**Background**
We make educational toys and want a hydraulic robot arm kit for schools and families. Children of 8 and over build it, fill it with tap water and work it by hand, and so see how pressure moves a machine. Our factory moulds, blow-moulds, prints, welds and packs plastics and has its own toolroom. Regular suppliers provide turned, stamped and die-cast parts, extrusions, springs, rubber, fasteners, textiles and electronics.

**Goals**
- Six hand-worked movements: base turn, shoulder, elbow, wrist tilt, wrist roll and gripper. Water does the lifting, in plain view. No motor or battery.
- Lift 50 g, gripped 250 mm from the base's turning axis.
- Pick objects up to 60 mm wide off the desk. A practice block is included.
- Turn the base at least 240 degrees, tilt the wrist 80 and roll it 160.
- Stay where it is left, loaded, when the child lets go.
- Let the gripper come off by hand, so that other heads can take its place.

**Constraints**
- 60,000 kits a year.
- Factory cost under 9 euros, unpacked, for a shop price near 35.
- Parked with its block, the kit fits a school tray of 300 x 520 mm.
- Under 550 g without water.
- No more than 20 N at any control.
- Built without glue, with one small screwdriver. Water can be topped up without opening the arm.
- Indoor use at 10 to 35 °C, with spilt water and rough handling: children will force the arm against its stops and push it by hand.
- Toy safety to EN 71-1.

# The design

**What the load asks of each joint**

At full stretch the grip centre lies 291 mm from the turning axis and 316 mm from the shoulder. The 50 g load gives 0.49 N x 316 mm = 155 N mm there. With the arm's estimated weight, the shoulder carries about 340 N mm and the elbow about 290. Misuse matters as much: a 2 N push at the fingertips puts 580 N mm on the base.

**1. Levers behind, arm in front**

Five levers stand across the rear deck, and a crank sits behind them. The child sees the pistons at work, except the gripper's inside the wrist, and the levers' weight balances the arm. The hand rest's caps set the width at 262 mm.

**2. The base turns by gears, the rest by water**

A water cylinder with 40 mm of stroke would need a 9.5 mm pinion radius for 240 degrees. The 2 N push would then load its piston with 61 N, or 7.5 bar on a 10.2 mm bore. A worm avoids that. Its lead angle is 4.8 degrees, so it holds without a brake. It drives a 36-tooth wheel, so one crank turn moves the arm 10 degrees. Two mitre gears bring the drive back to the crank.

A child can still force the arm. The wheel is therefore free on its hub and drives it through four spring arms, which should click over at 600 to 1000 N mm. At the wheel's 18 mm radius that is 33 to 56 N on the teeth. A lug and two ribs end the turn at 270 degrees.

**3. One tube to each joint**

Cylinders driven both ways would need ten tubes across a turning base. I use five. Water lifts shoulder, elbow and wrist, and weight lowers them, helped by suction. Roll has no weight to return it and relies on suction alone, which is this choice's weak side.

**4. Two bores share one lever**

- At 2 bar a 10.2 mm bore pushes 16 N.
- The shoulder cylinder's lever arm runs from 34 mm with the arm forward to 18 mm with it back. The load falls in step, so it needs about 10 N throughout, and 12 N with seal drag.
- The elbow needs 290 / 41 = 7 N at its shortest lever arm, and the tilt under 8 N at 14 mm.
- The elbow's rod travels 37 mm, but a master has only 27. A 12.4 mm master moves a 10.2 mm slave 1.48 times as far, which gives 40 mm. Elbow and tilt use it.
- The shoulder needs only 21 mm, so its master stays at 10.2 mm, which eases the hand. The claw's does too, for a longer throw of its lever.

**5. Brakes on the levers, not valves in the lines**

Five valves would add leaks and cost. Instead a spring presses a rubber pad on two smooth arcs beside each lever. With friction of 0.8 it holds 24 N x 0.8 x 26.5 mm = 510 N mm. The loaded shoulder asks for 12 N x 25 mm = 300, and the claw's spring, held wide open, for 13.8 N x 25 mm = 345. Sliding the brake takes 9 N at the handle, and the heaviest load, that spring, brings the total to about 17 N.

**6. A spring grips, water lets go**

If water closed the claw, any leak would drop the load. A coil spring closes it with 11.3 N on the practice block, and water opens it. After 1 N of seal drag, two fingers at a ratio near 2.4 give 10.3 / 2 / 2.4 = 2.1 N a pad. At a friction of 0.5 the pads hold 2.1 N against 0.49 N. Thin loads set the spring's length. Near shut the ratio is about 3, and a 27 mm spring of five coils, with 3.9 N left there, would hold only 0.5 N: a thin 50 g load would slip at the first jerk. The spring therefore has six coils and a free length of 35 mm. It is softer, yet gives 7.2 N near shut, and the pads hold 6.2 / 2 / 3 = 1.0 N. Wide open it presses 13.8 N. With 4 N of drag in the two seals that takes 17.8 x 25 / 57.7 = 7.7 N at the handle, or about 17 N with the brake. The jaws open to 67 mm. A spring buffer in the claw's line gives way if the lever is pulled on after the claw has shut.

**7. A wrist that tilts, rolls and changes heads**

The tilt cylinder lies in a top link whose front pivot is on the cylinder's own line, so the rod bears no side load. For roll, a rack is moulded in one with its piston and turns a pinion of 6.4 mm pitch radius: 180 degrees take 20.1 mm of a 21 mm stroke. The claw sits on a 9 mm hexagon plug, and a pull pin ties it to its rod. Fingers can draw the pin, and the head slides off.

**8. Tubes that survive the turn**

The tubes rise on a mast behind the turntable. Their slack hangs in a side loop, 220 mm from mast to clip where the ends of the turn need 205. Each circuit is topped up at its master's nipple.

**9. Thin shells, few bought parts**

The mass limit sets ABS walls of 1.1 mm, and 1.0 in the base. The cost limit rules out metal pivots and general screwing. Splined pegs close most shells, and eight screws of one size go where joints are pulled: hub, mast, cheeks and arm brackets. Crossbar, claw link and practice block are each closed by a second copy of the same piece, which saves three moulds.

**Making**

- **ABS shells, levers and fingers:** injection moulded, mostly with 1 degree of draft. They are halved at joint faces so that ribs and bosses draw straight.
- **Barrels:** translucent polypropylene, so the pistons show. Side cores form a nearly parallel bore. At 7 bar, a hard push against a stop, the larger barrel's hoop stress is 0.7 x 12.4 / 2.2 = 3.9 MPa.
- **Rods, pins, worm, mitre gears and hub:** acetal, which slides well and springs back. The worm wheel and roll sleeve are PA6, so worm and rack each run on an unlike plastic; the two mitre gears are both acetal.
- **Seals:** EPDM, compression moulded with two thin lips and parted at the waist, away from the lips. Brake pads are die-cut EPDM, grip pads moulded TPE.
- **Stock:** 3 mm hexagon aluminium bar, sawn, then tumbled so that no sharp end reaches a child. The hand rest is sawn ABS tube.
- **Springs:** stainless wire, since the buffer's stands in water. The claw's reaches about 910 MPa wide open, so it is pressed solid once when made, and keeps its length afterwards.
- **Bought:** ST2.2 x 9.5 screws and soft PVC tube, 2 x 3.2 mm.

**Assembly and service**

1. Stretch a greased seal over each piston. On all but the roll's, put on the cap and snap it to the barrel; fill and bleed these slaves, nipple up.
2. Close the levers round their brakes and rods, then the tracks round the levers.
3. Screw the cheeks to the turntable, and the hub with its wheel up through the base. Fit the crank, then press in the tray with shaft and worm.
4. Plug in hand rest, levers, buffer and mast.
5. Build upper arm, forearm and wrist outwards, snapping in the pivot pins. Push in the roll's rack, then twist its barrel into the wrist and fill it.
6. Fit the claw, pinch the tubes into their clips and push them on the masters.

**Check against the brief**

| Target | Verdict |
|---|---|
| Six movements, no motor | Met |
| 50 g at 250 mm | Met by calculation at 291 mm: 12 N needed of 16. The pads hold 2.1 N on the block and 1.0 N near shut, against 0.49 N; thin loads to be tested |
| 60 mm objects, off the desk | Met: 67 mm at the pads' narrowest; the block is set down 140 mm from the axis |
| Turn, tilt, roll | Met: 270, 90 and 180 degrees; roll's return by suction under load to be tested |
| Stays put | Met by calculation, 510 against at most 345 N mm with dry pads; wet pads, which need a friction of 0.54 or else a cover against spills, and slow leakage to be tested |
| Heads change by hand | Pin and plug allow it; the plug's grip, which alone holds the claw's hub, to be tested |
| 300 x 520 mm parked | Met: 262 x about 460 mm |
| Under 550 g | Specified at 450 g with the block, from my piece-by-piece estimate; to be weighed |
| 20 N at a control | About 17 N at the levers; brake friction and crank to be tested |
| No glue, one screwdriver | Met; children's strength on the press fits to be tested |
| Top-up without opening | Met |
| EN 71-1, rough handling | To be tested; the caps' snaps, which take 0.7 x 82 = 57 N when a 10.2 mm piston is forced against its stop at 7 bar, have to be worked out first |
| 10 to 35 °C | The seal's lips are bent in 0.25 mm and follow the bore's growth of about 0.05; tube stretch and brake friction to be tested at both ends |
| 60,000 a year | Not shown: cavities and cycle times to be worked out, for 300,000 of each lever half |
| 9 euros | Not costed; few screws, shared halves and sawn stock serve it, but material, machine time and bought parts must be added up before tooling |

Weak spots still open:
- Roll needs about 0.5 bar of suction to return with a load, so trapped air shows there first. If it fails its test, the rack needs a return spring.
- The shoulder cylinder stands on one side and twists the arm with 12 N x 30 mm = 360 N mm. The sideways lean that this and the pivots' play allow is still to be calculated.
- The clutch's slipping torque varies widely with friction. If it strays outside 600 to 1000 N mm, the slope of its teeth or the thickness of its arms must change.

design.py (build123d, millimetres) builds the pieces and their assembly, and ends with product, the parts list, where each made piece names the folder of its shop programs. Its other words: bodies: what moves as one, the first standing still; joins: how the copies of a body hold; joints: a tree, each at 0 in the pose drawn; stops: copies that meet at the end of a range; loops: pins that close a linkage; couples: gears, screws, belts and cables; springs: their two ends; cables: drawn only; order: each copy with the way it comes from, and how far; show: about six seconds of the product at work; yearly: how many are made in a year; spec: the ratings, loads, sizes and flows of such a product; drives: what moves each axis; tools: tool points with their payload. Part 1 of 3:

FILE: design.py
"""Water-driven robot arm kit: five levers and a crank move six axes, with no motor."""

from math import acos, atan2, ceil, cos, degrees, dist, hypot, pi, radians, sin, sqrt, tan

from build123d import *


# Mouldings
WALL, BASE_WALL = 1.1, 1
DRAFT = 1
BOSS_DRAFT, POST_DRAFT = 0.5, 0.7
PLAY = 0.25  # on the diameter of a running fit
GAP = 0.3  # between faces that pass each other
BITE, SEAT_CLEAR = 0.2, 0.05  # a press fit crushes ribs or splines by twice the moulding tolerance, and is clear between them
LEAD_IN = 0.3
PEG_D, SMALL_PEG_D, PEG_LENGTH, POST_D, SOCKET_D = 2.6, 2, 3, 3.4, 4.6
TENON = (7, 2.6, 3)  # long, thick, deep
PIN_D = 3.6  # trunnions and link pins
PIN_GRIP = 5.5  # how deep a headed pin is pressed in
SCREW_D, SCREW_LENGTH, SCREW_PILOT, SCREW_CLEAR = 2.2, 9.5, 1.7, 2.4  # pan-head tapping screw ST2.2 x 9.5

# Cylinders. Each lies along x, with its trunnions or its foot at the origin and its nipple toward +y, or toward -x if it stands on the foot.
MASTER_BORE, ARM_BORE = 12.4, 10.2
BORE_DRAFT, BORE_TAPERED = 0.05, 0.22  # where the seal runs; the share at the closed end that has a boss's draft
FLOOR_X = -1.6  # the inside of a barrel's closed end
PISTON_LENGTH, PISTON_GUIDE, PISTON_FACE = 9, 1.3, 6.7  # from its back: to its nose, along its guide flange, to its front disc
PISTON_CLEAR = 0.17  # round the guide flange
NOSE_PAD = (5, 0.25, 0.55)  # each guide pad ahead of the seal: wide, clear of the bore, and the depth of its flat
GROOVE_X, GROOVE_WIDTH, GROOVE_DEPTH = -4.2, 2.2, 2.7  # for the seal; its depth is from the bore
SEAL_LENGTH, LIP_THICK, LIP_BEND = 5, 0.7, 0.25  # the bore bends each lip in by that much
STROKE, MASTER_STROKE, ELBOW_STROKE, TILT_STROKE, ROLL_STROKE, CLAW_STROKE = 35, 27, 40, 52, 21, 20.5
CAP_SKIRT, CAP_WALL, CAP_BEAD, CAP_CATCH, CAP_NOTCH = 6, 1.4, 0.4, 2.95, 5
ROD_D, ROD_WEB, EYE_D, EYE_WIDTH = 6, 1.6, 7.6, 4
SHOULDER_COLLAR = (9, 1.5)  # the stop on the shoulder's rod: across, thick
TRUNNION = 10  # from the middle to each end
NIPPLE_D, NIPPLE_BARB, NIPPLE_BORE, NIPPLE_LENGTH, NIPPLE_X = 2.8, 0.2, 1.25, 5.5, -0.3  # for tube of 2 x 3.2
TAIL_PORT = 2.2  # off the axis, so that the piston's nose can't shut it
TUBE_D = 3.2

# Base: x across, y toward the levers
DRUM_D, DRUM_TOP, TURNTABLE_TOP = 100, 42, 55
DECK_TOP, SPINE_TOP, CRANK_SEAT, BLOCK_TOP = 22, 38, 34, 17.5
DECK = [(0, 17), (54, 17), (66, 14), (103, 24), (125, 68), (130, 118), (125, 162), (123, 179.6), (0, 179.6)]
DECK_LEAN = (18, 18, 18, 6, 6, 6, 6, 2)  # of each side of DECK, from the front round to the back
NOSE = [(-75, 35, 4), (-67, 37.5, 7), (-50, 41.5, 12), (-22, 49.5, 17.5), (0, 54.5, 20), (20, 56, 21), (30, 56.2, 21.2)]  # y, half width, height
SPINE_X, SPINE_WIDTH, SPINE_END = 24, 32, 215
WELLS = [[(44, 58), (116, 58), (119.6, 100), (119.6, 175), (44, 175)], [(-4.2, 58), (-4.2, 175), (-119.6, 175), (-119.6, 100), (-116, 58)]]
WELL_FLOOR = 4.5
SPINE_BAYS = [(96, 80), (150.5, 21)]  # middle and length
BUFFER_PORTS, BUFFER_TRAVEL, BUFFER_TAIL = (TAIL_PORT, -TAIL_PORT), 18, 8
BASE_SPRUE = (2.5, 101)
REST_D, REST_WALL, REST_Y, REST_Z = 22, 0.8, 202, 13
HALF_WIDTH = 131  # over the caps of the hand rest
REST_CAP_LENGTH, REST_TAB = 24, (123, 180)
BUFFER_AT, BUFFER_BED, BUFFER_PEGS = (68, 41.3), 33, (4, 28)
MAST_AT, MAST_OFFSET, MAST_HEIGHT, MAST_WIDTH, MAST_WINDOW = (1.5, 95), -9, 90, 26, 52
MAST_POST, MAST_SEAT = (4.1, 6.6), 10  # the section of its foot, and how deep it stands in the deck
MAST_RAILS = [MAST_OFFSET + side * (MAST_WIDTH / 2 - 2.2) for side in (-1, 1)]
MAST_PEGS = [(x, y) for x in MAST_RAILS for y in (MAST_WINDOW + 6, MAST_HEIGHT - 6)]
MAST_FOOT = (MAST_AT[0] + MAST_RAILS[1], MAST_AT[1] + (TENON[1] - MAST_POST[1]) / 2)
TUBE_PITCH, CLIP_PITCH, CLIP_LANES = 3.4, 4.4, 4
CRANK_Y, CRANK_D, CRANK_HEIGHT, CRANK_ARM, CRANK_ANGLE = 188, 38, 7, 15, 54
KNOB_D, KNOB_HEIGHT = 13, 17

# Base drive
MODULE, PRESSURE_ANGLE = 1, 20
WHEEL_TEETH, WHEEL_FACE, WHEEL_WEB, WHEEL_BACKLASH, WORM_D, WORM_TURNS = 36, 6, 1.4, 0.25, 12, 5
MITRE_TEETH, MITRE_TOE, MITRE_FLOOR, MITRE_HUB = 16, 5.2, 6.2, 8.5
SHAFT_Z, SHAFT_AF, JOURNAL_D, SHAFT_LENGTH, SPINDLE_LENGTH = 17, 3, 7, 192, 16
SHAFT_START = CRANK_Y - MITRE_FLOOR - SHAFT_LENGTH
WORM_HALF, WORM_END = WORM_TURNS * pi * MODULE / 2, 12
WHEEL_HUB_D, HUB_PLAY, WHEEL_PLUG, PLUG_AF, PLUG_FLOOR = 16, 0.15, 7, 11, 45.4
THRUST_R, RIM_LIFT = 21.5, 0.5  # the ring that the turntable stands on; its rim runs clear of the drum
CLUTCH_R, CLUTCH_ARMS, CLUTCH_NOTCHES = 14.6, 4, 12  # the inside of the wheel's rim
CLUTCH_ARM, CLUTCH_SWEEP, CLUTCH_TIP, CLUTCH_TOOTH = 2.2, 45, 14, 0.6  # each arm's thickness; its angle before and beyond its tooth; the tooth's depth
CLUTCH_FLANKS = (70, 26)  # the tooth's slope toward the arm's root, and toward its tip
BASE_TURN = 270
SADDLES = (-WORM_HALF - 0.97, WORM_HALF + 0.97, CRANK_Y - MITRE_TEETH * MODULE / 2 - 2)  # the first two leave the worm 0.15 of end float
TRAY_PEGS = [(SPINE_X, -15.5), (SPINE_X + 5, 15), (SPINE_X - 10, SADDLES[2]), (SPINE_X + 10, SADDLES[2])]  # each stands next to a saddle
TRAY_BOSS = 8

# Lever units. Side views from here on: x toward the back, y up, z across.
LEVERS = {"claw": (102, 26), "roll": (62, 19), "elbow": (-22, 19), "tilt": (-62, -13.5), "shoulder": (-102, -1.5)}  # place across the deck, lean
LEVER_PIVOT, MASTER_PIVOT = (147, 10), (66, 18)
LEVER_HALF, LEVER_NECK, LEVER_TOP, LEVER_STUB_D, HANDLE_Y = 7.7, 5, 54, 5, 57.7
LEVER_PIN, LEVER_CHIN = (-11, 22.5), 34
LEVER_PEGS = [(0.2, 12), (-8.6, 37.2)]
HANDLE_LENGTH, HANDLE_D, HANDLE_TENON = 28, 10, (4.4, 4.8, 4)
TRACK_R, TRACK_IN, TRACK_OUT, TRACK_WALL, RAIL_Z, MASTER_TRUNNION = 26.5, 8, 16.6, 1, 11.3, 13.5
TRACK_TENONS, TRACK_TIES = (-72, 14), [(-21.5, 4), (21.5, 4)]
BRAKE_PAD, BRAKE_SINK = (4.6, 28, 2), 0.25  # wide, across both tracks, thick; how far the tracks dent it
SHOE, SHOE_GRIP, SHOE_STEP, BRAKE_ROOM = (6.6, 30, 4), 1, 1, 8.5  # wide, long, high; how deep it holds the pad; its raised middle; the spring's fitted length
SHOE_Y = TRACK_R - BRAKE_SINK + BRAKE_PAD[2] - SHOE_GRIP
BRAKE_FOOT = SHOE_Y + SHOE[2] + SHOE_STEP
ROD_LENGTH, LONG_ROD_LENGTH, SLIM_ROD_LENGTH, ELBOW_ROD_LENGTH, TILT_ROD_LENGTH, TOOL_ROD_LENGTH = 51, 58, 60.5, 50, 91.5, 70.2
MASTER_RODS = {"claw": SLIM_ROD_LENGTH, "roll": LONG_ROD_LENGTH, "elbow": ROD_LENGTH, "tilt": ROD_LENGTH, "shoulder": SLIM_ROD_LENGTH}

# Arm
SHOULDER, UPPER_ARM, FOREARM = (25, 66), 112, 150
SHOULDER_LEAN, FOREARM_RISE, WRIST_DROOP, ROLL = 23, 12, 6, 25
SHOULDER_RANGE, ELBOW_RANGE, TILT_RANGE, ROLL_RANGE, CLAW_RANGE = (-37, 8), (-6, 38), (-65, 25), (-90, 90), (-8.3, 5)
ARM_HALF, FOREARM_HALF, FORK, CHEEK_OUT, CHEEK_HUB, BRACKET_OUT = 10.5, 13, 8.7, 21, 17, 18
PIVOT_D, PIVOT_NECK_D, PIVOT_BUSH, PIVOT_HEAD_D, BARB = 7, 6, 3, 12.5, 0.4
CHEEK_R = 21
CHEEK_TENONS, CHEEK_SCREWS, CHEEK_SCREW_Z, SCREW_PAD = (-31, 3), (-22, 13.5), 16.5, 2.5
SHOULDER_FOOT, SHOULDER_CYLINDER_X, SHOULDER_EYE = (-20, 64), -29.7, (10, 50)
LUG_OFFSET, LUG_THICK = 8.6, 3
LUG_TENON, TUBE_GRIP = (*TENON[:2], 7), (SHOULDER_CYLINDER_X, 27)
ELBOW_FOOT, ELBOW_EYE = (-35, 49), (-53, 8)
ARM_PEGS = [(14, 24), (-13, 26), (22, 88)]
BRACKET_SCREWS, BRACKET_SPIGOTS, BRACKET_JOINT, SPIGOT_FLOOR = [(-8.5, 43.5), (3.5, 55)], (5.6, 7.2), 7, 2  # left and right spigots meet inside the arm
ARM_TUBE_WAY = ((-8, 58), (19, 110))  # where the elbow's tube passes the walls
FOREARM_PEGS, FORK_PEG, KEEL_PEGS = [(-126, 10), (-74, 9)], (-30, 10), [(-126, -8), (-106, -14.5)]
KEEL_HALF = 1.8
TILT_ANCHOR, EAR_TIE = (-110, 28), (5.5, 36.5)  # on the forearm, on the wrist
TILT_CRANK = (4, 25.5)  # the top link's pivot in the wrist, on the line of its cylinder
LINK_HALF, LINK_TAIL_HALF, LINK_NOSE_HALF, LINK_END, TILT_BARREL_X = 8, 10.5, 4.5, 88, 123
LINK_PEGS = [(-5, 15.4), (30, 11.2), (56, 7.4)]
LINK_FORK_X, TILT_KEY = 35, (1.6, 1.1, 3)  # the rod's guide; the barrel's key: wide, high, long

# Wrist and claw
TOOL_Y, WRIST_HALF, WRIST_BACK, WRIST_TOP, NOSE_X, NOSE_D = 10.5, 17, -10, 30, -69, 31
EAR = (9.5, 14.5)
WRIST_PEGS = [(-56, 0.6), (-20, 0.6), (-35, 24.6)]
COVER_TOP, COVER_TENON = 39, (-26, 5)
ROLL_X, ROLL_Y, ROLL_MOUTH = -48, 17.5, 9.3
PINION_MODULE, PINION_TEETH, PINION_FACE = 0.8, 16, 6
PINION_R = PINION_MODULE * PINION_TEETH / 2
RACK_BACK, RACK_LENGTH = 21.2, 37
SLEEVE_D, SLEEVE_PLUG_X, HEAD_PLUG_AF = 10.75, -69.5, 9
BAYONET, BAYONET_TURN = (1.3, 3.6, 1.5), 30  # each lug of the roll barrel: high, wide, thick
CLAW_BARREL_X, CLAW_PISTON = -14, 8.3
PULL_PIN_D, PULL_NECK_D = 3.8, 3
TOOL_PISTON = -CLAW_BARREL_X + FLOOR_X + PISTON_LENGTH + CLAW_PISTON
HUB_D, HUB_THICK = 29, 4.5
HUB_PIN, HEEL_PIN, FINGER_PIN = (21, 72.5), (43.5, 96.5), (34, 102)  # across, and along the tool from the wrist's pivot
BLADE_HALF, STRAP_IN, STRAP_OUT, FINGER_UNDER = 3, 3.2, 5.2, 2.2
FINGER_PEGS = [(35.6, 131), (33.6, 137.5), (41.5, 115.5)]
FINGER_RIBS = [(39.4, 111.6, 11.6), (43.4, 119.4, 3), (38, 125.4, 10.4), (40.5, 130.4, 2.6), (39.1, 135.2, 1.6)]  # place and length
CUBE, CUBE_CORNER, CUBE_AT, CUBE_WALL, CUBE_BOSS, CUBE_PEG = 46, 33.5, 139, 1, 0.8, 17.5
PAD_PRESS = 0.2

# Coil springs: wire, outside, active coils, free length
CLAW_SPRING, BUFFER_SPRING, BRAKE_SPRING = (0.7, 9.6, 6, 35), (0.45, 7.2, 10, 42), (0.8, 5.4, 5, 11.8)


# ---------------------------------------------------------------- sketches and features
def polar(r, angle, centre=(0, 0)):
    return centre[0] + r * cos(radians(angle)), centre[1] + r * sin(radians(angle))


def bearing(a, b):
    return degrees(atan2(b[1] - a[1], b[0] - a[0]))


def swung(point, angle, about=(0, 0)):
    """A point turned about the origin, which is then moved to about."""
    return polar(hypot(*point), bearing((0, 0), point) + angle, about)


def rect(x0, y0, x1, y1, r=0):
    return [(x0, y0, r), (x1, y0, r), (x1, y1, r), (x0, y1, r)]


def slot(x, y, w, h, r=0):
    return rect(x - w / 2, y - h / 2, x + w / 2, y + h / 2, r)


def hexagon(across):
    return [polar(across / sqrt(3), 60 * k) for k in range(6)]


def both_sides(half):
    """An outline that is symmetric about x = 0, from its right half."""
    return half + [(-x, *rest) for x, *rest in reversed(half) if x]


def belt(*wheels):
    """The outline of a belt laid anticlockwise round wheels (x, y, radius)."""
    sides = [bearing(a, b) - degrees(acos((a[2] - b[2]) / dist(a[:2], b[:2]))) for a, b in zip(wheels, wheels[1:] + wheels[:1])]
    corners = []
    for k, (x, y, r) in enumerate(wheels):
        wrap = (sides[k] - sides[k - 1]) % 360
        count = ceil(wrap / 120)
        corners += [(*polar(r / cos(radians(wrap / count / 2)), sides[k - 1] + wrap * (i + 0.5) / count, (x, y)), r) for i in range(count)]
    return corners


def outline(points, inset=0.0, z=0.0):
    """The sketch through corners (x, y) or (x, y, radius) at height z, drawn in by inset: one for all sides, or one for each."""
    insets = inset if isinstance(inset, list) else [inset] * len(points)
    corners = [Vector(p[0], p[1], z) for p in points]
    hand = 1 if sum(a.cross(b).Z for a, b in zip(corners, corners[1:] + corners[:1])) > 0 else -1
    bends = []
    for k, corner in enumerate(corners):
        come, go = (corner - corners[k - 1]).normalized(), (corners[(k + 1) % len(corners)] - corner).normalized()
        turn = atan2(come.cross(go).Z, come.dot(go))
        corner += (go * insets[k - 1] - come * insets[k]) * (hand / sin(turn)) if abs(turn) > 1e-6 else Vector(0, 0, hand).cross(go) * insets[k]
        if len(points[k]) > 2 and points[k][2]:
            r = max(points[k][2] - insets[k] * (1 if turn * hand > 0 else -1), 0.2)
            leg = r * tan(abs(turn) / 2)
            bends.append((corner - come * leg, corner + (go - come).normalized() * (r / cos(turn / 2) - r), corner + go * leg))
        else:
            bends.append((corner,))
    edges = []
    for bend, after in zip(bends, bends[1:] + bends[:1]):
        edges += [Edge.make_three_point_arc(*bend)] if len(bend) > 1 else []
        edges += [Edge.make_line(bend[-1], after[0])] if (after[0] - bend[-1]).length > 1e-6 else []
    return Face(Wire(edges))


def prism(points, z0, z1, inset=0.0, draft=DRAFT, edge=0.0, bevel=(0, 0), at=Plane.XY):
    """A sketch drawn from z0 to z1, leaning in by the draft. Its far edge is rounded, only broken if that is 1 or less, or bevelled (high, wide)."""
    edge, bevel = (0, (0.6 * edge, 0.6 * edge)) if 0 < edge <= 1 else (edge, bevel)
    way, lean = (1 if z1 > z0 else -1), tan(radians(draft))
    knee = z1 - way * bevel[0]
    levels = [(z0, inset), (knee, inset + lean * abs(knee - z0))]
    levels += [(z1, levels[1][1] + bevel[1])] if bevel[0] else []
    solid = Solid.make_loft([outline(points, i, z).outer_wire() for z, i in levels], ruled=True)
    if edge:
        solid = solid.fillet(edge, solid.faces().sort_by(Axis.Z)[-1 if way > 0 else 0].edges())
    return at * solid


def turned(profile, axis=Axis.Z, at=(0, 0, 0)):
    """A profile of (radius, place along the axis) or (radius, place, corner radius), revolved about Z or X."""
    section = Plane.XZ * outline(profile) if axis == Axis.Z else outline([(p[1], p[0], *p[2:]) for p in profile])
    return Pos(*at) * Solid.revolve(section, 360, axis)


def post(spot, d, z0, z1, draft=BOSS_DRAFT, tip=0.0, at=Plane.XY):
    """A round post, or the pin that cores a hole: d across at z0, with a chamfer at its tip."""
    way, r = (1 if z1 > z0 else -1), d / 2 - abs(z1 - z0) * tan(radians(draft))
    end = [(r, z1 - way * tip), (r - tip, z1)] if tip else [(r, z1)]
    return at * turned([(0, z0), (d / 2, z0), *end, (0, z1)], at=(*spot, 0))


def hole(spot, d, z0, z1, lead=LEAD_IN, at=Plane.XY):
    """A seat from its mouth at z0, with a lead-in, and without draft."""
    way = 1 if z1 > z0 else -1
    return at * turned([(0, z0 - way * 0.1), (d / 2 + lead + 0.1, z0 - way * 0.1), (d / 2, z0 + way * lead), (d / 2, z1), (0, z1)], at=(*spot, 0))


def lens(points, half, inset=0.0, draft=DRAFT, edge=0.0, at=Plane.XY):
    """A sketch drawn to both sides of the parting, with draft each way."""
    return prism(points, 0, half, inset, draft, edge, at=at) + prism(points, 0, -half, inset, draft, edge, at=at)


def cut(*tools):
    add(list(tools), mode=Mode.SUBTRACT)


def pad(*sizes, **named):
    add(prism(*sizes, **named))


def pocket(*sizes, **named):
    cut(prism(*sizes, **named))


def peg(spot, d, z0, z1, at=Plane.XY):
    """A peg with a lead-in and six sharp splines, which crush in a round hole of d and spare its wall."""
    return prism([polar((d + BITE) / 2 * (0.75 if k % 2 else 1), 30 * k, spot) for k in range(12)], z0, z1, draft=0, bevel=(0.4, LEAD_IN), at=at)


def crush_rib(spot, angle, z0, z1):
    """A sharp rib that a plug's face meets at spot, where the face runs along angle with the plug on its left."""
    return Pos(*spot) * Rot(0, 0, angle) * prism([(0, BITE / 2), (-0.6, BITE / 2 - 0.6), (0.6, BITE / 2 - 0.6)], min(z0, z1) - 1, max(z0, z1) + 1, draft=0)


def seat(points, z0, z1, counts=(1,), draft=BOSS_DRAFT, at=Plane.XY):
    """The room for a plug of that outline, from its mouth at z0: just clear of it, with a lead-in, and so many crush ribs on each side."""
    way, ribs = (1 if z1 > z0 else -1), []
    for k, (a, b) in enumerate(zip(points, points[1:] + points[:1])):
        count = counts[k % len(counts)]
        ribs += [crush_rib(polar(dist(a, b) * (i + 0.5) / count, bearing(a, b), a[:2]), bearing(a, b), z0, z1) for i in range(count)]
    return at * (prism(points, z1, z0, -SEAT_CLEAR, -draft) - ribs + prism(points, z0 + way * 0.5, z0, BITE * 0.6, -40))


def round_seat(spot, d, z0, z1, angles, at=Plane.XY):
    """The same for a round plug, with a rib at each angle."""
    way, ribs = (1 if z1 > z0 else -1), [crush_rib(polar(d / 2, angle, spot), angle + 90, z0, z1) for angle in angles]
    return at * (post(spot, d + 2 * SEAT_CLEAR, z1, z0, -BOSS_DRAFT) - ribs + post(spot, d - BITE * 1.2, z0 + way * 0.5, z0, -40))


def pegs(spots, root, face=0.0, d=PEG_D):
    """Posts from a wall at root to the joint face, each with a peg beyond it."""
    way = 1 if face > root else -1
    foot = (POST_D + d - PEG_D) + 2 * abs(face - root) * tan(radians(POST_DRAFT))
    add([post(spot, foot, root, face, POST_DRAFT) for spot in spots] + [peg(spot, d, face, face + way * (PEG_LENGTH - 0.2)) for spot in spots])


def sockets(spots, root, face=0.0, d=PEG_D, deep=None):
    """Bosses from a wall at root to the joint face, cored for pegs."""
    way = 1 if face > root else -1
    add([post(spot, SOCKET_D + d - PEG_D + 2 * abs(face - root) * tan(radians(POST_DRAFT)), root, face, POST_DRAFT) for spot in spots])
    floor = face - way * (deep or abs(face - root) - 0.6)
    cut(*[hole(spot, d, face, face - way * PEG_LENGTH) + post(spot, d - 0.04, face - way, floor) for spot in spots])


def tenon(x, y, z, way=-1, size=TENON):
    """A flat tongue along y, from the face at y, with a lead-in."""
    long, thick, deep = size
    return prism(slot(z, x, thick, long), y - way * 0.8, y + way * (deep - 0.1), draft=0, bevel=(0.4, 0.4), at=Plane.ZX)


def mortises(spots, top, size=TENON):
    """Blind seats for tenons, sunk into a face at top, each in its own boss."""
    shape = slot(0, 0, size[1], size[0])
    boss, room = prism(shape, top - 0.5, top - size[2] - 1, -WALL - 0.1, BOSS_DRAFT), seat(shape, top, top - size[2], (0 if size[1] == TENON[1] else 1, 2))
    add([Pos(*spot) * boss for spot in spots])
    cut(*[Pos(*spot) * room for spot in spots])


def screw_pilot(spot, y0, deep):
    """A side core along +y from a face at y0, at (x, z), with its shank."""
    return post(spot[::-1], SCREW_PILOT, y0, y0 + deep, 0, at=Plane.ZX) + post(spot[::-1], SCREW_PILOT + 1.2, y0, y0 - 30, -BOSS_DRAFT, at=Plane.ZX)


def tray(points, z0, z1, edge=2.0, wall=WALL):
    """The outside of a shell from its rim at z0 to its back at z1, and the room in it."""
    way = 1 if z1 > z0 else -1
    return prism(points, z0, z1, edge=edge), prism(points, z0, z1 - way * wall, wall, edge=max(edge - wall, 0))


def bush(spot, d, z0, z1, wall=WALL):
    """A sleeve from a wall's outer face at z0 to z1, bored through."""
    add(post(spot, d + 2 * wall + 0.3, z0 + (0.5 if z1 > z0 else -0.5), z1, DRAFT))
    cut(post(spot, d + 0.02 * abs(z1 - z0), z0, z1, 0.5 if abs(z1 - z0) > 3.5 else 0), hole(spot, d, z0, z1))


def gear_outline(teeth, backlash, cone=0.0, z=0.0, shrink=0.0, module=MODULE):
    """Involute teeth, one on +x. For a bevel gear of that pitch cone: their section z from the apex."""
    r = module * teeth / 2 / cos(radians(cone))
    base, tip, root = r * cos(radians(PRESSURE_ANGLE)), r + module, r - 1.25 * module
    unwound = lambda radius: tan(acos(min(base / radius, 1))) - acos(min(base / radius, 1))
    half = lambda radius: degrees((pi * module / 2 - backlash) / (2 * r) + unwound(r) - unwound(radius)) / cos(radians(cone))
    seen = lambda radius: z * tan(radians(cone) + atan2(radius - r, r / tan(radians(cone)))) if cone else radius - shrink
    start, edges = max(base, root), []
    for k in range(teeth):
        at = lambda radius, side, tooth=k: Vector(*polar(seen(radius), tooth * 360 / teeth + side * half(radius)), z)
        for side in (-1, 1):
            edges.append(Edge.make_three_point_arc(*(at(radius, side) for radius in (start, (start + tip) / 2, tip))))
            edges += [Edge.make_line(at(root, side), at(start, side))] if start > root + 0.01 else []
        edges += [Edge.make_line(at(tip, -1), at(tip, 1)), Edge.make_line(at(root, 1), at(root, -1, k + 1))]
    return Face(Wire(edges))


def other_hand(part):
    with BuildPart() as mirrored:
        add(part)
        mirror(about=Plane.XY, mode=Mode.REPLACE)
    return mirrored.part


# ---------------------------------------------------------------- cylinders
UPWARD = Plane.ZX  # its z is a cylinder's +y


def mouth_x(stroke):
    return FLOOR_X + PISTON_LENGTH + stroke


def barrel_bore(bore, stroke):
    """The polished side core of a barrel, with its shank. It is all but parallel, for the seal's sake."""
    r, mouth = bore / 2, mouth_x(stroke)
    knee = FLOOR_X + BORE_TAPERED * (mouth - FLOOR_X)
    narrow = r - (mouth - knee) * tan(radians(BORE_DRAFT))
    return turned([(0, FLOOR_X), (narrow - (knee - FLOOR_X) * tan(radians(BOSS_DRAFT)), FLOOR_X + 0.2), (narrow, knee), (r, mouth - 1.3), (r + 0.3, mouth), (r + 0.3, mouth + 30), (0, mouth + 30)], Axis.X)


def barrel_tube(bore, stroke, capped=True):
    """A barrel's outside: rounded foot, and at the mouth a flange and the bead that its cap snaps over."""
    r, mouth, foot = bore / 2 + WALL, mouth_x(stroke), FLOOR_X - WALL
    flange, catch = mouth - CAP_SKIRT, mouth - CAP_CATCH
    neck = [(r, flange - 1.3), (r + 1.2, flange - 1.25), (r + 1.2, flange - 0.1), (r, flange - 0.05), (r, catch + 0.05), (r + CAP_BEAD, catch + 0.1), (r + CAP_BEAD, catch + 0.8), (r, mouth - 1)]
    add(turned([(0, foot), (r - 0.7, foot + 0.2), (r, foot + 0.9), *(neck if capped else []), (r, mouth), (0, mouth)], Axis.X))


def nipple_skin(root, way, sunk):
    """(radius, place) along a barbed nipple, from within the wall to its tip."""
    r, barb = NIPPLE_D / 2, NIPPLE_LENGTH - 2.4
    return [(radius, root + way * out) for radius, out in ((0, -sunk), (r + 0.5, -sunk), (r + 0.45, 0.6), (r, 0.65), (r - 0.02, barb), (r + NIPPLE_BARB - 0.02, barb + 0.1), (r - 0.2, NIPPLE_LENGTH), (0, NIPPLE_LENGTH))]


def side_port(bore):
    """The side core whose pin bores a nipple that stands on the barrel. The port opens ahead of the seal."""
    tip, spot = bore / 2 + WALL + NIPPLE_LENGTH, (0, NIPPLE_X)
    return post(spot, NIPPLE_D + 1, tip, tip + 30, -BOSS_DRAFT, at=UPWARD) + post(spot, NIPPLE_BORE + 0.1, tip + 0.1, bore / 2 - 1.5, at=UPWARD)


def nipple(bore):
    add(UPWARD * turned(nipple_skin(bore / 2 + WALL, 1, 2), at=(0, NIPPLE_X, 0)))
    cut(side_port(bore))


def tail_ports(spots):
    """The side core whose pins bore the nipples on a barrel's foot, at places (y, z)."""
    tip = FLOOR_X - WALL - NIPPLE_LENGTH
    return prism(slot(0, 0, 10, 10, 1), tip - 30, tip, at=Plane.YZ) + [post(spot, NIPPLE_BORE + 0.1, tip - 0.5, FLOOR_X + 0.5, at=Plane.YZ) for spot in spots]


def tail_nipples(spots):
    add([turned(nipple_skin(FLOOR_X - WALL, -1, 0.5), Axis.X, (0, *spot)) for spot in spots])
    cut(tail_ports(spots))


def trunnion_barrel(bore, stroke, shoulder, end, tail=None):
    with BuildPart() as barrel:
        barrel_tube(bore, stroke)
        if end == MASTER_TRUNNION:  # long shoulders have a web
            add(lens(belt((0, 0, PIN_D / 2 + 0.3), (4, 0, 1)), shoulder, draft=BOSS_DRAFT))
        else:
            add([post((0, 0), PIN_D + 0.8, 0, side * shoulder) for side in (1, -1)])
        add([post((0, 0), PIN_D + 0.02, side * (shoulder - 0.5), side * end, tip=LEAD_IN) for side in (1, -1)])
        tail_nipples([tail]) if tail else nipple(bore)
        cut(barrel_bore(bore, stroke))
    return barrel.part


def make_master_barrel():
    return trunnion_barrel(MASTER_BORE, MASTER_STROKE, RAIL_Z - 1.5, MASTER_TRUNNION)


def make_slim_master():
    """The smaller bore eases the shoulder's load on hand and brake, and gives the claw a longer throw of its lever."""
    return trunnion_barrel(ARM_BORE, MASTER_STROKE, RAIL_Z - 1.5, MASTER_TRUNNION)


def make_shoulder_barrel():
    return trunnion_barrel(ARM_BORE, STROKE, ARM_BORE / 2 + WALL + 0.7, TRUNNION)


def make_elbow_barrel():
    return trunnion_barrel(ARM_BORE, ELBOW_STROKE, ARM_BORE / 2 + WALL + 0.5, TRUNNION)


def make_claw_barrel():
    """Its nipple stands out through the wrist's back wall, where fingers reach it."""
    return trunnion_barrel(ARM_BORE, CLAW_STROKE, ARM_BORE / 2 + WALL + 0.5, TRUNNION, (TAIL_PORT, 0))


def make_roll_barrel():
    """Two lugs at its mouth lock it in the wrist."""
    (high, wide, thick), r, mouth = BAYONET, MASTER_BORE / 2 + WALL, mouth_x(ROLL_STROKE)
    with BuildPart() as barrel:
        barrel_tube(MASTER_BORE, ROLL_STROKE, capped=False)
        add(post((0, 0), 2 * (r + high), mouth, mouth - thick, 0, at=Plane.YZ) & prism(slot(0, 0, 30, wide), mouth, mouth - thick, draft=0, at=Plane.YZ))
        nipple(MASTER_BORE)
        cut(barrel_bore(MASTER_BORE, ROLL_STROKE))
    return barrel.part


def make_tilt_barrel():
    """A key under it, behind the flange, keeps it from turning in the top link."""
    (wide, high, long), r, flange = TILT_KEY, ARM_BORE / 2 + WALL, mouth_x(TILT_STROKE) - CAP_SKIRT - 0.7
    with BuildPart() as barrel:
        barrel_tube(ARM_BORE, TILT_STROKE)
        pad(slot(0, flange - long / 2, wide, long), 0.5 - r, -r - high, at=UPWARD)
        tail_nipples([(0, TAIL_PORT)])
        cut(barrel_bore(ARM_BORE, TILT_STROKE))
    return barrel.part


def make_buffer_barrel():
    """The claw line runs through its foot; two pegs stand it on the spine."""
    r, bed = ARM_BORE / 2 + WALL, BUFFER_BED - BUFFER_AT[1]
    with BuildPart() as barrel:
        barrel_tube(ARM_BORE, STROKE)
        add(turned([(0, -2.4), (r + 0.9, -2.3), (r + 1.4, -1.8), (r + 1.4, 7.5), (r + 0.9, 8), (0, 8.1)], Axis.X))
        for x in BUFFER_PEGS:
            add([post((0, x), POST_D + 0.3, -r + 0.8, bed, at=UPWARD), peg((0, x), PEG_D, bed, bed - PEG_LENGTH + 0.2, UPWARD)])
        tail_nipples([(0, z) for z in BUFFER_PORTS])
        cut(barrel_bore(ARM_BORE, STROKE))
    return barrel.part


def cap_notches(bore):
    """Two pins from the cap's top, which form the faces of its catches."""
    r = bore / 2 + WALL
    return [prism(slot(0, side * (r + 1.2), CAP_NOTCH, 4), CAP_WALL + 1, -CAP_CATCH, at=Plane.YZ) for side in (1, -1)]


def barrel_cap(bore):
    """Its inner face lies on the barrel's mouth at x = 0. A catch under each notch snaps behind the barrel's bead, and a slot lets the rod's eye through."""
    r, guide, rim = bore / 2 + WALL + 0.03, (ROD_D + PLAY) / 2, 0.1 - CAP_SKIRT
    room, outside = r + CAP_BEAD, r + CAP_BEAD + 1.2
    catches = turned([(r, -CAP_CATCH), (r + 0.02, -CAP_CATCH - 1.2), (room + 0.2, rim + 0.2), (room + 0.3, -CAP_CATCH)], Axis.X)
    with BuildPart() as cap:
        add(turned([(guide, 0), (room, 0), (room + 0.1, rim), (outside + 0.1, rim), (outside, CAP_WALL - 0.5), (outside - 0.5, CAP_WALL), (guide + LEAD_IN, CAP_WALL), (guide, CAP_WALL - LEAD_IN)], Axis.X))
        add(catches & prism(slot(0, 0, CAP_NOTCH - 0.4, 30), -CAP_CATCH, rim, at=Plane.YZ))
        cut(*cap_notches(bore), prism(slot(0, 0, EYE_D + PLAY, EYE_WIDTH + PLAY, 0.3), -0.1, CAP_WALL + 0.1, draft=-DRAFT, at=Plane.YZ))
    return cap.part


def make_master_cap():
    return barrel_cap(MASTER_BORE)


def make_arm_cap():
    return barrel_cap(ARM_BORE)


def piston_hollow(bore):
    """The side core that hollows a piston from its nose, with its shank."""
    d, nose = bore - 2 * GROOVE_DEPTH - 2.2, 0.1 - PISTON_LENGTH
    return post((0, 0), d, nose, -1.6, tip=LEAD_IN, at=Plane.YZ) + post((0, 0), d + 3, nose, nose - 30, -BOSS_DRAFT, at=Plane.YZ)


def piston_skin(bore):
    """(radius, x) from a piston's back at x = 0 to its front disc: a flange that guides it, and the seal's groove."""
    r, back, front = bore / 2, GROOVE_X + GROOVE_WIDTH / 2, GROOVE_X - GROOVE_WIDTH / 2
    return [(0, 0), (r - 0.4, 0), (r - PISTON_CLEAR, -0.25), (r - PISTON_CLEAR, -PISTON_GUIDE), (r - 1.4, -PISTON_GUIDE - 0.05), (r - 1.4, back + 0.03), (r - GROOVE_DEPTH, back),
            (r - GROOVE_DEPTH, front), (r - 1.4, front - 0.03), (r - 1.4, -PISTON_FACE)]


def piston_head(bore):
    """A rod's head. The seal is stretched over its cone."""
    add(turned([*piston_skin(bore), (bore / 2 - GROOVE_DEPTH - 0.2, 0.1 - PISTON_LENGTH), (0, 0.1 - PISTON_LENGTH)], Axis.X))
    cut(piston_hollow(bore))


def nose_pads(bore):
    """Two pads ahead of the seal, in the plane that the cylinder swings in. With the flange they keep both lips on the bore when the rod is far out.
    Their flats leave the port open, and the seal is buttoned over one and then the other."""
    (wide, clear, flat), r, back, root = NOSE_PAD, bore / 2, -PISTON_FACE - 0.3, bore / 2 - GROOVE_DEPTH
    ring = turned([(root, back), (r - clear, back - 0.05), (r - clear, back - 0.8), (root, 0.2 - PISTON_LENGTH)], Axis.X)
    add(ring & lens(rect(-PISTON_LENGTH - 1, flat - r, 0, r - flat), wide / 2))


def lip_seal(bore):
    """A ring with two thin lips that stand free of the piston: pressure spreads the front one, suction the rear one.
    They press on the bore with 2.5 N in all, so with silicone grease a piston drags under 1 N at rest and 2 N at 2 bar."""
    r, heel, end = bore / 2, GROOVE_WIDTH / 2 - 0.05, SEAL_LENGTH / 2
    seat_r, lip, waist = r - GROOVE_DEPTH - 0.1, r + LIP_BEND, r - 0.6
    half = [(seat_r, heel - 0.2), (seat_r + 0.2, heel), (waist + 0.1 - LIP_THICK, heel), (lip - LIP_THICK, end), (lip - 0.2, end), (lip, end - 0.3), (waist, 0.5)]
    with BuildPart() as seal:
        add(turned([(radius, GROOVE_X + x) for radius, x in half] + [(radius, GROOVE_X - x) for radius, x in reversed(half)], Axis.X))
    return seal.part


def make_master_seal():
    return lip_seal(MASTER_BORE)


def make_arm_seal():
    return lip_seal(ARM_BORE)


def cross_stem(x0, x1, d=ROD_D):
    """A cross-ribbed stem along x."""
    r, web = d / 2, ROD_WEB / 2
    cross = [(r, -web), (r, web), (web, web), (web, r), (-web, r), (-web, web), (-r, web), (-r, -web), (-web, -web), (-web, -r), (web, -r), (web, -web)]
    return prism(cross, x0, x1, draft=0, at=Plane.YZ) & post((0, 0), d, x0, x1, 0, at=Plane.YZ)


def eye_rod(length, bore):
    """Piston and rod in one. length: from the piston's back to the middle of the eye."""
    with BuildPart() as rod:
        add(cross_stem(-0.5, length - EYE_D / 2 - 2))
        piston_head(bore)
        nose_pads(bore)
        add(lens(belt((length - EYE_D / 2 - 2, 0, ROD_D / 2 - 0.2), (length, 0, EYE_D / 2)), EYE_WIDTH / 2))
        cut(post((length, 0), PIN_D + PLAY, -EYE_WIDTH, EYE_WIDTH, 0))
    return rod.part


def make_rod():
    return eye_rod(ROD_LENGTH, MASTER_BORE)


def make_long_rod():
    return eye_rod(LONG_ROD_LENGTH, MASTER_BORE)


def make_slim_rod():
    return eye_rod(SLIM_ROD_LENGTH, ARM_BORE)


def make_shoulder_rod():
    """Its collar meets the cap before the upper arm reaches the mast, however much water the line holds."""
    (across, thick), raised = SHOULDER_COLLAR, swung(SHOULDER_EYE, -SHOULDER_LEAN - SHOULDER_RANGE[1], SHOULDER)
    collar = mouth_x(STROKE) + SLIM_ROD_LENGTH - dist(SHOULDER_FOOT, raised)
    with BuildPart() as rod:
        add(eye_rod(SLIM_ROD_LENGTH, ARM_BORE))
        add(post((0, 0), across, collar - thick, collar, 0, at=Plane.YZ))
    return rod.part


def make_elbow_rod():
    return eye_rod(ELBOW_ROD_LENGTH, ARM_BORE)


def make_tilt_rod():
    return eye_rod(TILT_ROD_LENGTH, ARM_BORE)


def make_tool_rod():
    """Its collar meets the cap when the claw is wide open. Its eye is no wider than its stem, so that a head slides off it."""
    collar, eye = CLAW_STROKE - CLAW_PISTON - CLAW_RANGE[1], TOOL_ROD_LENGTH
    with BuildPart() as rod:
        add(cross_stem(-0.5, eye - 5))
        piston_head(ARM_BORE)
        add(post((0, 0), ROD_D + 1.6, collar - 1.5, collar, 0, at=Plane.YZ))
        add(lens(rect(eye - 6, -2.8, eye + 3, 2.8, 1.5), EYE_WIDTH / 2) & post((0, 0), ROD_D - 0.05, eye - 7, eye + 4, 0, at=Plane.YZ))
        cut(post((eye, 0), PULL_NECK_D + 0.15, -EYE_WIDTH, EYE_WIDTH, 0))
    return rod.part


def make_buffer_plunger():
    """The spring stands in the water and holds its tail on the cap. From 0.2 to 0.45 bar of suction draws it in, until its nose meets the floor."""
    r, nose = ARM_BORE / 2 - PISTON_CLEAR, BUFFER_TRAVEL + BUFFER_TAIL - STROKE - PISTON_LENGTH + 0.15
    with BuildPart() as plunger:
        add(turned([*piston_skin(ARM_BORE), (0, -PISTON_FACE - 0.05)], Axis.X))
        add(cross_stem(nose, 0.5 - PISTON_FACE, ROD_D - 0.4))
        add([cross_stem(-0.5, BUFFER_TAIL - 0.5), post((0, 0), 2 * r, BUFFER_TAIL - PISTON_GUIDE, BUFFER_TAIL, 0, LEAD_IN, Plane.YZ)])
    return plunger.part


def coil(sizes, length):
    """The room that a coil spring takes up."""
    with BuildPart() as spring:
        with BuildSketch():
            Circle(sizes[1] / 2)
            Circle(sizes[1] / 2 - sizes[0], mode=Mode.SUBTRACT)
        extrude(amount=length)
    return spring.part


def make_claw_spring():
    """It shuts the claw with 11.3 N on the cube and 7.2 N where the pads meet. Wide open it presses 13.8 N."""
    return coil(CLAW_SPRING, CLAW_STROKE - CLAW_PISTON)


def make_buffer_spring():
    return coil(BUFFER_SPRING, STROKE + PISTON_LENGTH - BUFFER_TAIL - PISTON_FACE - 0.15)


def make_tube_clip():
    """A comb: each tube is pinched in from the side through a flared throat."""
    with BuildPart() as clip:
        add(lens(slot(0, 0, CLIP_LANES * CLIP_PITCH + 1.6, TUBE_D + 2.6, 2), 2.2, edge=0.5))
        for k in range(CLIP_LANES):
            x = (k - (CLIP_LANES - 1) / 2) * CLIP_PITCH
            cut(post((x, 0), TUBE_D - 0.1, -3, 3, 0), prism([(x + u, y) for u, y in both_sides([(1.1, 0), (1.1, 2), (1.7, 3)])], -3, 3, draft=0))
    return clip.part


def make_screw():
    """Its head bears at z = 0."""
    r = SCREW_D / 2
    with BuildPart() as screw:
        add(turned([(0, 1.8), (1.4, 1.8), (2.1, 1.05), (2.1, 0), (r, 0), (r, 1.8 - SCREW_LENGTH), (0.2, -SCREW_LENGTH), (0, -SCREW_LENGTH)]))
        cut(*[prism(slot(0, 0, *size), 1.8, 0.7, draft=0) for size in ((2, 0.5), (0.5, 2))])
    return screw.part


# ---------------------------------------------------------------- base
def deck_form(w, proud=0.0):
    """The wings; proud: how far a panel stands out from them."""
    sides = DECK[1:-1] + [(-x, y) for x, y in reversed(DECK[1:-1])]
    leans = [*DECK_LEAN[1:], *reversed(DECK_LEAN[:-1])]
    bevels, skin = [3 if 3 < lean < 10 else 0.8 for lean in leans], w - proud
    drawn_in = lambda z, bevel: [skin / cos(radians(lean)) + z * tan(radians(lean)) + bevel * b for lean, b in zip(leans, bevels)]
    levels = [(-w, 0), (DECK_TOP - 2 - skin / 2, 0), (DECK_TOP - skin, 1 - skin / 5)]
    return Solid.make_loft([outline(sides, drawn_in(z, bevel), z).outer_wire() for z, bevel in levels], ruled=True)


def nose_form(w):
    """The sloping toe, with a raised band along each edge and a ledge at its foot, which run on past the drum."""
    sections = []
    for k, (y, half, high) in enumerate(NOSE):
        foot = [(half - w, -w)] if w else [(half + 0.5, 0), (half + 0.5 - 0.03 * high, 0.3 * high), (half - 0.03 * high - 0.03, 0.3 * high + 0.3)]
        shoulder = [*foot, (half - w - 0.1 * high, high - 1.6 - w / 2)]
        crown = [(half - 0.1 * high - 2.6, high - w)] if w else [(half - 0.1 * high - 2, high + 0.5), (half - 0.1 * high - 4.4, high + 0.5), (half - 0.1 * high - 5, high)]
        sections.append(Wire.make_polygon([(x, y + (0.05 * z + w if k == 0 else 0), z) for x, z in both_sides(shoulder + crown)]))
    return Solid.make_loft(sections, ruled=True)


def base_form(w):
    """The base's outside for w = 0; the room under it for w = BASE_WALL."""
    r, x0, x1 = DRUM_D / 2, SPINE_X - SPINE_WIDTH / 2, SPINE_X + SPINE_WIDTH / 2
    with BuildPart() as form:
        add([deck_form(w), nose_form(w)])
        add(post((0, 0), DRUM_D + 0.8 - 2 * w, -w, DRUM_TOP - 0.1 - w, DRAFT, 0.5))
        add(post((0, 0), DRUM_D + 2.8 - 2 * w, -w, 29 - w, DRAFT, 0.9) & prism(both_sides([(47.5, -4), (44.5, 29.5, 6)]), 15, 60, w, BOSS_DRAFT, at=Plane.XZ))
        pad(rect(-38, 5, r - 1, 57, 12), DECK_TOP - 3, SPINE_TOP - 0.5 - w, w * 1.15 - 1, 28)
        pad(rect(x0 - 0.6, 20, x1 + 0.6, CRANK_Y - 23, 2), -w, SPINE_TOP - w, w, bevel=(1, 1))
        pad([(x0, 150), (x1, 150), (x1, SPINE_END, 6), (x0, SPINE_END, 6)], -w, CRANK_SEAT - w, w, bevel=(1, 1))
        for side in (1, -1):
            add(deck_form(w, 0.6) & Pos(side * 83, 21.5) * Rot(0, 0, side * 15.1) * prism(slot(0, 0, 32, 26), -w, DECK_TOP + 2, w))
            pad(slot(side * (HALF_WIDTH - 12), 175, 24, 23, 1.5), -w, BLOCK_TOP - w, w, bevel=(0.8, 0.8))
            add(Pos(side * 84, 21.8) * Rot(0, 0, side * 15.1) * prism(slot(0, 0, 27, 4.6), 18, 9 - w, -w), mode=Mode.SUBTRACT)
        for well in WELLS:
            pocket(well, DECK_TOP + 0.5, WELL_FLOOR - w, -w)
        for y, long in SPINE_BAYS:
            pocket(slot(SPINE_X, y, 21, long, 2), SPINE_TOP + 1, BUFFER_BED - w, -w)
    return form.part


def saddle(y, z0):
    """A rib from z0 to the shaft's height, with half a bearing in it."""
    way = 1 if z0 < SHAFT_Z else -1
    rib = prism(slot(SPINE_X, y, JOURNAL_D + 4.4, 2), z0, SHAFT_Z - way * 0.03, draft=BOSS_DRAFT)
    return rib - post((SHAFT_Z, SPINE_X), JOURNAL_D + PLAY, y - 2, y + 2, 0, at=Plane.ZX)


def saddle_web(side_view, z0, z1):
    """A rib under or over the shaft, which backs the worm's saddles against its thrust."""
    return prism(slot(SPINE_X, 0, 1.5, 100), z0, z1, draft=BOSS_DRAFT) & prism(side_view, SPINE_X - 2, SPINE_X + 2, draft=0, at=Plane.YZ)

def make_base():
    top, sleeve_end = DRUM_TOP - 0.1, SHAFT_Z + WHEEL_FACE / 2 + 0.2
    stop = (360 - BASE_TURN) / 2
    with BuildPart() as base:
        add(base_form(0))
        add([deck_form(0, 0.7) & Pos(side * DECK[3][0], DECK[3][1]) * Rot(0, 0, side * 16) * prism(slot(-side * 1.2, 2, 2.6, 14), 0, DECK_TOP - 1) for side in (1, -1)])
        cut(base_form(BASE_WALL))
        # Rails along the spine, and panels on the wings and the toe
        for side in (1, -1):
            pad(rect(SPINE_X + side * 12.6, 54, SPINE_X + side * 14.4, CRANK_Y - 25.5), SPINE_TOP - 0.5, SPINE_TOP + 0.8, bevel=(0.4, 0.4))
            add(Pos(side * 70, 42) * Rot(0, 0, side * 12) * prism(slot(0, 0, 28, 9, 1), DECK_TOP - 0.5, DECK_TOP + 0.5, bevel=(0.4, 0.4)))
        add(prism(slot(0, -60, 26, 11, 1), -0.5, 0.5, bevel=(0.4, 0.4), at=Plane((0, 0, 26.7), x_dir=(1, 0, 0), z_dir=(0, -5, 17))).moved(Pos(0, -1, -0.25)))
        # The turntable's sleeve, three webs that keep it upright, and the two ribs that end its turn
        add(post((0, 0), WHEEL_HUB_D + 3.4, top - 0.5, sleeve_end))
        web = prism(rect(9, -0.6, DRUM_D / 2 - 1, 0.6), top - 0.6, sleeve_end, draft=BOSS_DRAFT) & prism([(0, top), (0, top - 17), (DRUM_D / 2, top - 4.5), (DRUM_D / 2, top)], -1, 1, draft=0, at=Plane.XZ)
        add([Rot(0, 0, angle) * web for angle in (60, 180, 300)])
        cut(post((0, 0), WHEEL_HUB_D + HUB_PLAY, sleeve_end, top + 1, POST_DRAFT))
        for side in (1, -1):
            add(Rot(0, 0, 90 + side * stop) * prism(rect(41, -side * 1.1, 47.5, -side * 2.7), top - 0.5, top + 2.8, draft=0))
        # The crank's bearing, the shaft's upper saddles and the tray's pegs
        bush((SPINE_X, CRANK_Y), JOURNAL_D + PLAY, CRANK_SEAT, SHAFT_Z + MITRE_TEETH * MODULE / 2 + 0.2)
        add([saddle(y, (top if y < 50 else CRANK_SEAT) - 0.6) for y in SADDLES])
        # Webs close the worm's saddles and the sleeve into one cell, and a bulkhead ties the rear saddle to the spine's walls
        over_worm, over_journal, end, front = SHAFT_Z + WORM_D / 2 + MODULE + 0.7, SHAFT_Z + 4.2, SADDLES[1], TRAY_PEGS[0][1]
        add(saddle_web([(front, top), (front, over_journal), (-end, over_journal), (-end, over_worm), (end, over_worm), (end, over_journal), (1.2 * end, over_journal), (2 * end, top)], top - 0.6, SHAFT_Z))
        strut = prism(rect(9, -0.6, hypot(SPINE_X - 5, end), 0.6), top - 0.6, over_journal, draft=BOSS_DRAFT)
        add([Rot(0, 0, bearing((0, 0), (SPINE_X - 5, y))) * strut for y in SADDLES[:2]])
        pad(slot(SPINE_X, SADDLES[2], SPINE_WIDTH - 1.8, 1.2), CRANK_SEAT - 0.8, over_journal, draft=BOSS_DRAFT)
        for spot, ceiling in zip(TRAY_PEGS, (top, top, CRANK_SEAT, CRANK_SEAT)):
            pegs([spot], ceiling - 0.6, TRAY_BOSS)
        add(post(BASE_SPRUE, 3.8, DECK_TOP - 0.5, 0))  # the sprue's stub, which stays as a foot
        # Seats for the tracks, the mast and the buffer
        mortises([(x + side * (RAIL_Z + TENON[1] / 2), LEVER_PIVOT[0] + t) for x, _ in LEVERS.values() for side in (1, -1) for t in TRACK_TENONS], WELL_FLOOR)
        mortises([MAST_FOOT], DECK_TOP, (*MAST_POST[::-1], MAST_SEAT))
        cut(post(MAST_FOOT, SCREW_CLEAR, DECK_TOP - MAST_SEAT + 1, 0, 0))
        for y in BUFFER_PEGS:
            add(post((SPINE_X, BUFFER_AT[0] + y), SOCKET_D + 0.3, BUFFER_BED - 0.5, BUFFER_BED - 4.2))
            cut(hole((SPINE_X, BUFFER_AT[0] + y), PEG_D, BUFFER_BED, BUFFER_BED - 3.2))
        # The hand rest passes under the spine, and its caps' tabs under the corner blocks
        half = REST_D / 2 + 0.1
        pocket([(REST_Y - half - 0.4, -1), (REST_Y + half + 0.4, -1), (REST_Y + half, REST_Z + half, half - 0.2), (REST_Y - half, REST_Z + half, half - 0.2)], 0, 50, draft=0, at=Plane.YZ)
        for side in (1, -1):
            pocket(slot(side * REST_TAB[0], 186, 9.2, 5), -1, REST_Z + 1.6)
            pegs([(side * REST_TAB[0], REST_TAB[1])], BLOCK_TOP - 0.6, REST_Z + 1.5)
    return base.part


def make_gear_tray():
    half = SPINE_WIDTH / 2 - 3
    with BuildPart() as floor:
        pad([(SPINE_X + x, y, r) for x, y, r in both_sides([(half, -19, 3), (half, 17, 3), (4.5, 26, 3), (4.5, 164, 3), (half, 173, 3), (half, CRANK_Y - 4, 3)])], 0.2, 0.2 + WALL)
        add([saddle(y, 1) for y in SADDLES])
        under_worm, under_journal, end = SHAFT_Z - WORM_D / 2 - MODULE - 0.7, SHAFT_Z - 4.2, SADDLES[1]
        front, (beside, behind), rib_top = TRAY_PEGS[0][1] + 1.5, TRAY_PEGS[1], TRAY_BOSS - 1
        add(saddle_web([(front, 0), (21, 0), (21, 2.5), (end + 1.8, under_journal), (end, under_journal), (end, under_worm), (-end, under_worm), (-end, under_journal), (-end - 1.8, under_journal), (front, rib_top)], 1, SHAFT_Z))
        # Ribs carry the saddles' load to the sockets
        pad(rect(SPINE_X, behind - 0.6, beside, behind + 0.6), 1, rib_top, draft=BOSS_DRAFT)
        pad(slot(SPINE_X, SADDLES[2], dist(*TRAY_PEGS[2:]), 1.2), 1, rib_top, draft=BOSS_DRAFT)
        sockets(TRAY_PEGS, 1, TRAY_BOSS)
    return floor.part


def make_hand_rest():
    with BuildPart() as rest:
        with BuildSketch():
            Circle(REST_D / 2)
            Circle(REST_D / 2 - REST_WALL, mode=Mode.SUBTRACT)
        extrude(amount=HALF_WIDTH - REST_CAP_LENGTH + 8, both=True)
    return rest.part


def rest_cap_room():
    """The cap's side core: a relief, the seat that grips the tube, and its shank."""
    r, mouth = REST_D / 2, -REST_CAP_LENGTH
    relief = turned([(0, -WALL - 0.2), (r - 0.6, -WALL - 0.5), (r - 0.3, mouth + 8), (0, mouth + 8)], Axis.X)
    return relief + round_seat((0, 0), REST_D, mouth, mouth + 8, range(30, 360, 60), Plane.YZ) + post((0, 0), REST_D + 1, mouth, mouth - 30, 0, at=Plane.YZ)


def make_rest_cap():
    r, reach, x = REST_D / 2 + 1.3, REST_Y - REST_TAB[1], REST_TAB[0] - HALF_WIDTH
    with BuildPart() as cap:
        add(turned([(0, 0), (r - 3.5, -0.15), (r - 3.3, -0.5), (r - 0.3, -0.6, 1.5), (r, -REST_CAP_LENGTH + 0.05), (0, -REST_CAP_LENGTH)], Axis.X))
        add(lens([(x - 4, -5), (x - 4, -reach - 4, 3), (x + 4, -reach - 4, 3), (x + 4, -5)], 1.5))
        cut(rest_cap_room(), *[hole((x, -reach), PEG_D, side * 1.5, -side * 0.5) for side in (1, -1)])
        cut(*[prism(slot(-10, -6.5, 10, 1.4, 0.6), side * r, side * 7) for side in (1, -1)])
    return cap.part


# ---------------------------------------------------------------- base drive
def clutch_vee(angle, sunk=0.0):
    """The corners of a notch in the wheel's rim, or of the tooth that sits in it. A push toward the arm's root bends the arm into the notch, so that flank is the flat one."""
    tip, high = CLUTCH_R + CLUTCH_TOOTH, CLUTCH_TOOTH + 0.8
    steep, flat = (0.3 - sunk + high / tan(radians(slope)) for slope in CLUTCH_FLANKS)
    return [swung(corner, angle) for corner in ((tip - high, -steep), (tip - 2 * sunk, sunk - 0.3), (tip - 2 * sunk, 0.3 - sunk), (tip - high, flat))]


def make_worm_wheel():
    """A cup that is free on its hub, and drives it through the notches in its rim."""
    low, web = -WHEEL_FACE / 2, WHEEL_FACE / 2 - WHEEL_WEB
    with BuildPart() as wheel:
        extrude(gear_outline(WHEEL_TEETH, WHEEL_BACKLASH, z=low), WHEEL_FACE, dir=(0, 0, 1))
        cut(hole((0, 0), 2 * CLUTCH_R, low, web), hole((0, 0), WHEEL_HUB_D + HUB_PLAY, web, -low))
        cut(*[prism(clutch_vee(k * 360 / CLUTCH_NOTCHES), low, web, draft=0) for k in range(CLUTCH_NOTCHES)])
    return wheel.part


def make_wheel_hub():
    """The turntable's journal, screwed to it through a keyed plug. Its flange keeps the arm down, and its four spring arms click over in the wheel either way,
    whether the crank drives the arm against a stop or a hand swings it."""
    low, web, top, floor = -WHEEL_FACE / 2, WHEEL_FACE / 2 - WHEEL_WEB, DRUM_TOP + 0.3 - SHAFT_Z, PLUG_FLOOR - SHAFT_Z
    outer, flange, arm_top = CLUTCH_R - 0.3, WHEEL_HUB_D / 2 + 1.6, web - 0.25
    ring = turned([(outer - CLUTCH_ARM, low), (outer, low), (outer - 0.04, arm_top), (outer - CLUTCH_ARM + 0.04, arm_top)])
    fan = lambda a, b: prism([(0, 0), polar(2 * outer, a), polar(2 * outer, b)], low, arm_top, draft=0)
    arm = ring & fan(-CLUTCH_SWEEP - 10, CLUTCH_TIP)
    arm += prism([swung(corner, -CLUTCH_SWEEP - 5) for corner in rect(flange - 1, -1.3, outer - 0.5, 1.3)], low, arm_top, draft=BOSS_DRAFT)
    arm += prism(clutch_vee(0, 0.02), low, arm_top, draft=0)
    with BuildPart() as hub:
        add([post((0, 0), 2 * flange, low, web - 0.02), post((0, 0), WHEEL_HUB_D + 0.05, web - 0.5, top, POST_DRAFT, LEAD_IN)])
        add([Rot(0, 0, k * 360 / CLUTCH_ARMS) * arm for k in range(CLUTCH_ARMS)])
        pad(hexagon(PLUG_AF), top - 0.5, top + WHEEL_PLUG, draft=0, bevel=(0.5, 0.5))
        cut(post((0, 0), 2 * flange - 3, low, web - 1.6), post((0, 0), WHEEL_HUB_D - 2.2, low, top - 1.4, POST_DRAFT), post((0, 0), PLUG_AF - 3, top - 2, floor - 1.5))
        cut(post((0, 0), PLUG_AF - 2.6, top + WHEEL_PLUG, floor), post((0, 0), SCREW_CLEAR, floor - 2, floor + 1, 0))
    return hub.part


def shaft_seat(z0, z1, end, draft=BOSS_DRAFT, at=Plane.XY):
    """The seat for a hexagon bar, which is pressed in from z0 until it stops at z1, and the small hole that runs on to the end."""
    return seat(hexagon(SHAFT_AF), z0, z1, (1, 0), draft, at) + post((0, 0), SHAFT_AF - 1, (z0 + z1) / 2, end, 0, at=at)


def worm_core():
    """The side core that forms the worm's seat, with its shank."""
    return shaft_seat(WORM_END, SHAFT_START, -WORM_END, 0, Plane.YZ) + post((0, 0), SHAFT_AF + 2, WORM_END, WORM_END + 30, 0, at=Plane.YZ)


def make_worm():
    lead, tip, root = pi * MODULE, WORM_D / 2 + MODULE, WORM_D / 2 - 1.25 * MODULE
    gap = lambda r: lead / 4 + (r - WORM_D / 2) * tan(radians(PRESSURE_ANGLE))
    section = Plane.XZ * outline([(root, -gap(root)), (tip + 0.3, -gap(tip + 0.3)), (tip + 0.3, gap(tip + 0.3)), (root, gap(root))])
    groove = Solid.sweep(section, Wire([Edge.make_helix(lead, lead, WORM_D / 2)]), is_frenet=True)
    with BuildPart() as worm:
        add(turned([(0, -WORM_END), (JOURNAL_D / 2 - 1, -WORM_END), (JOURNAL_D / 2, 0.05 - WORM_END), (JOURNAL_D / 2, -WORM_HALF), (root - 0.2, 0.03 - WORM_HALF), (tip, 1.6 - WORM_HALF),
                    (tip, WORM_HALF - 1.6), (root - 0.2, WORM_HALF - 0.03), (JOURNAL_D / 2, WORM_HALF), (JOURNAL_D / 2, WORM_END - 0.05), (JOURNAL_D / 2 - 1, WORM_END), (0, WORM_END)], Axis.X))
        for turn in range(-3, 3):
            cut(Plane.YZ * Pos(0, 0, turn * lead) * groove)
        cut(worm_core())
    return worm.part


def make_mitre_gear():
    """The apex of its pitch cone is the origin."""
    heel = MITRE_TEETH * MODULE / 2
    with BuildPart() as gear:
        loft([gear_outline(MITRE_TEETH, 0.12, 45, z) for z in (MITRE_TOE, heel)], ruled=True)
        add(turned([(0, MITRE_TOE - 1), (heel + 0.6, MITRE_TOE - 1), (heel + 0.7, heel + 1), (0, heel + 1)]), mode=Mode.INTERSECT)
        add(post((0, 0), JOURNAL_D, heel - 0.5, heel + MITRE_HUB, tip=LEAD_IN))
        cut(shaft_seat(heel + MITRE_HUB, MITRE_FLOOR, MITRE_TOE))
    return gear.part


def hexagon_bar(length):
    with BuildPart() as bar:
        with BuildSketch():
            RegularPolygon(SHAFT_AF / 2, 6, major_radius=False)
        extrude(amount=length)
    return bar.part


def make_shaft():
    return hexagon_bar(SHAFT_LENGTH)


def make_crank_spindle():
    return hexagon_bar(SPINDLE_LENGTH)
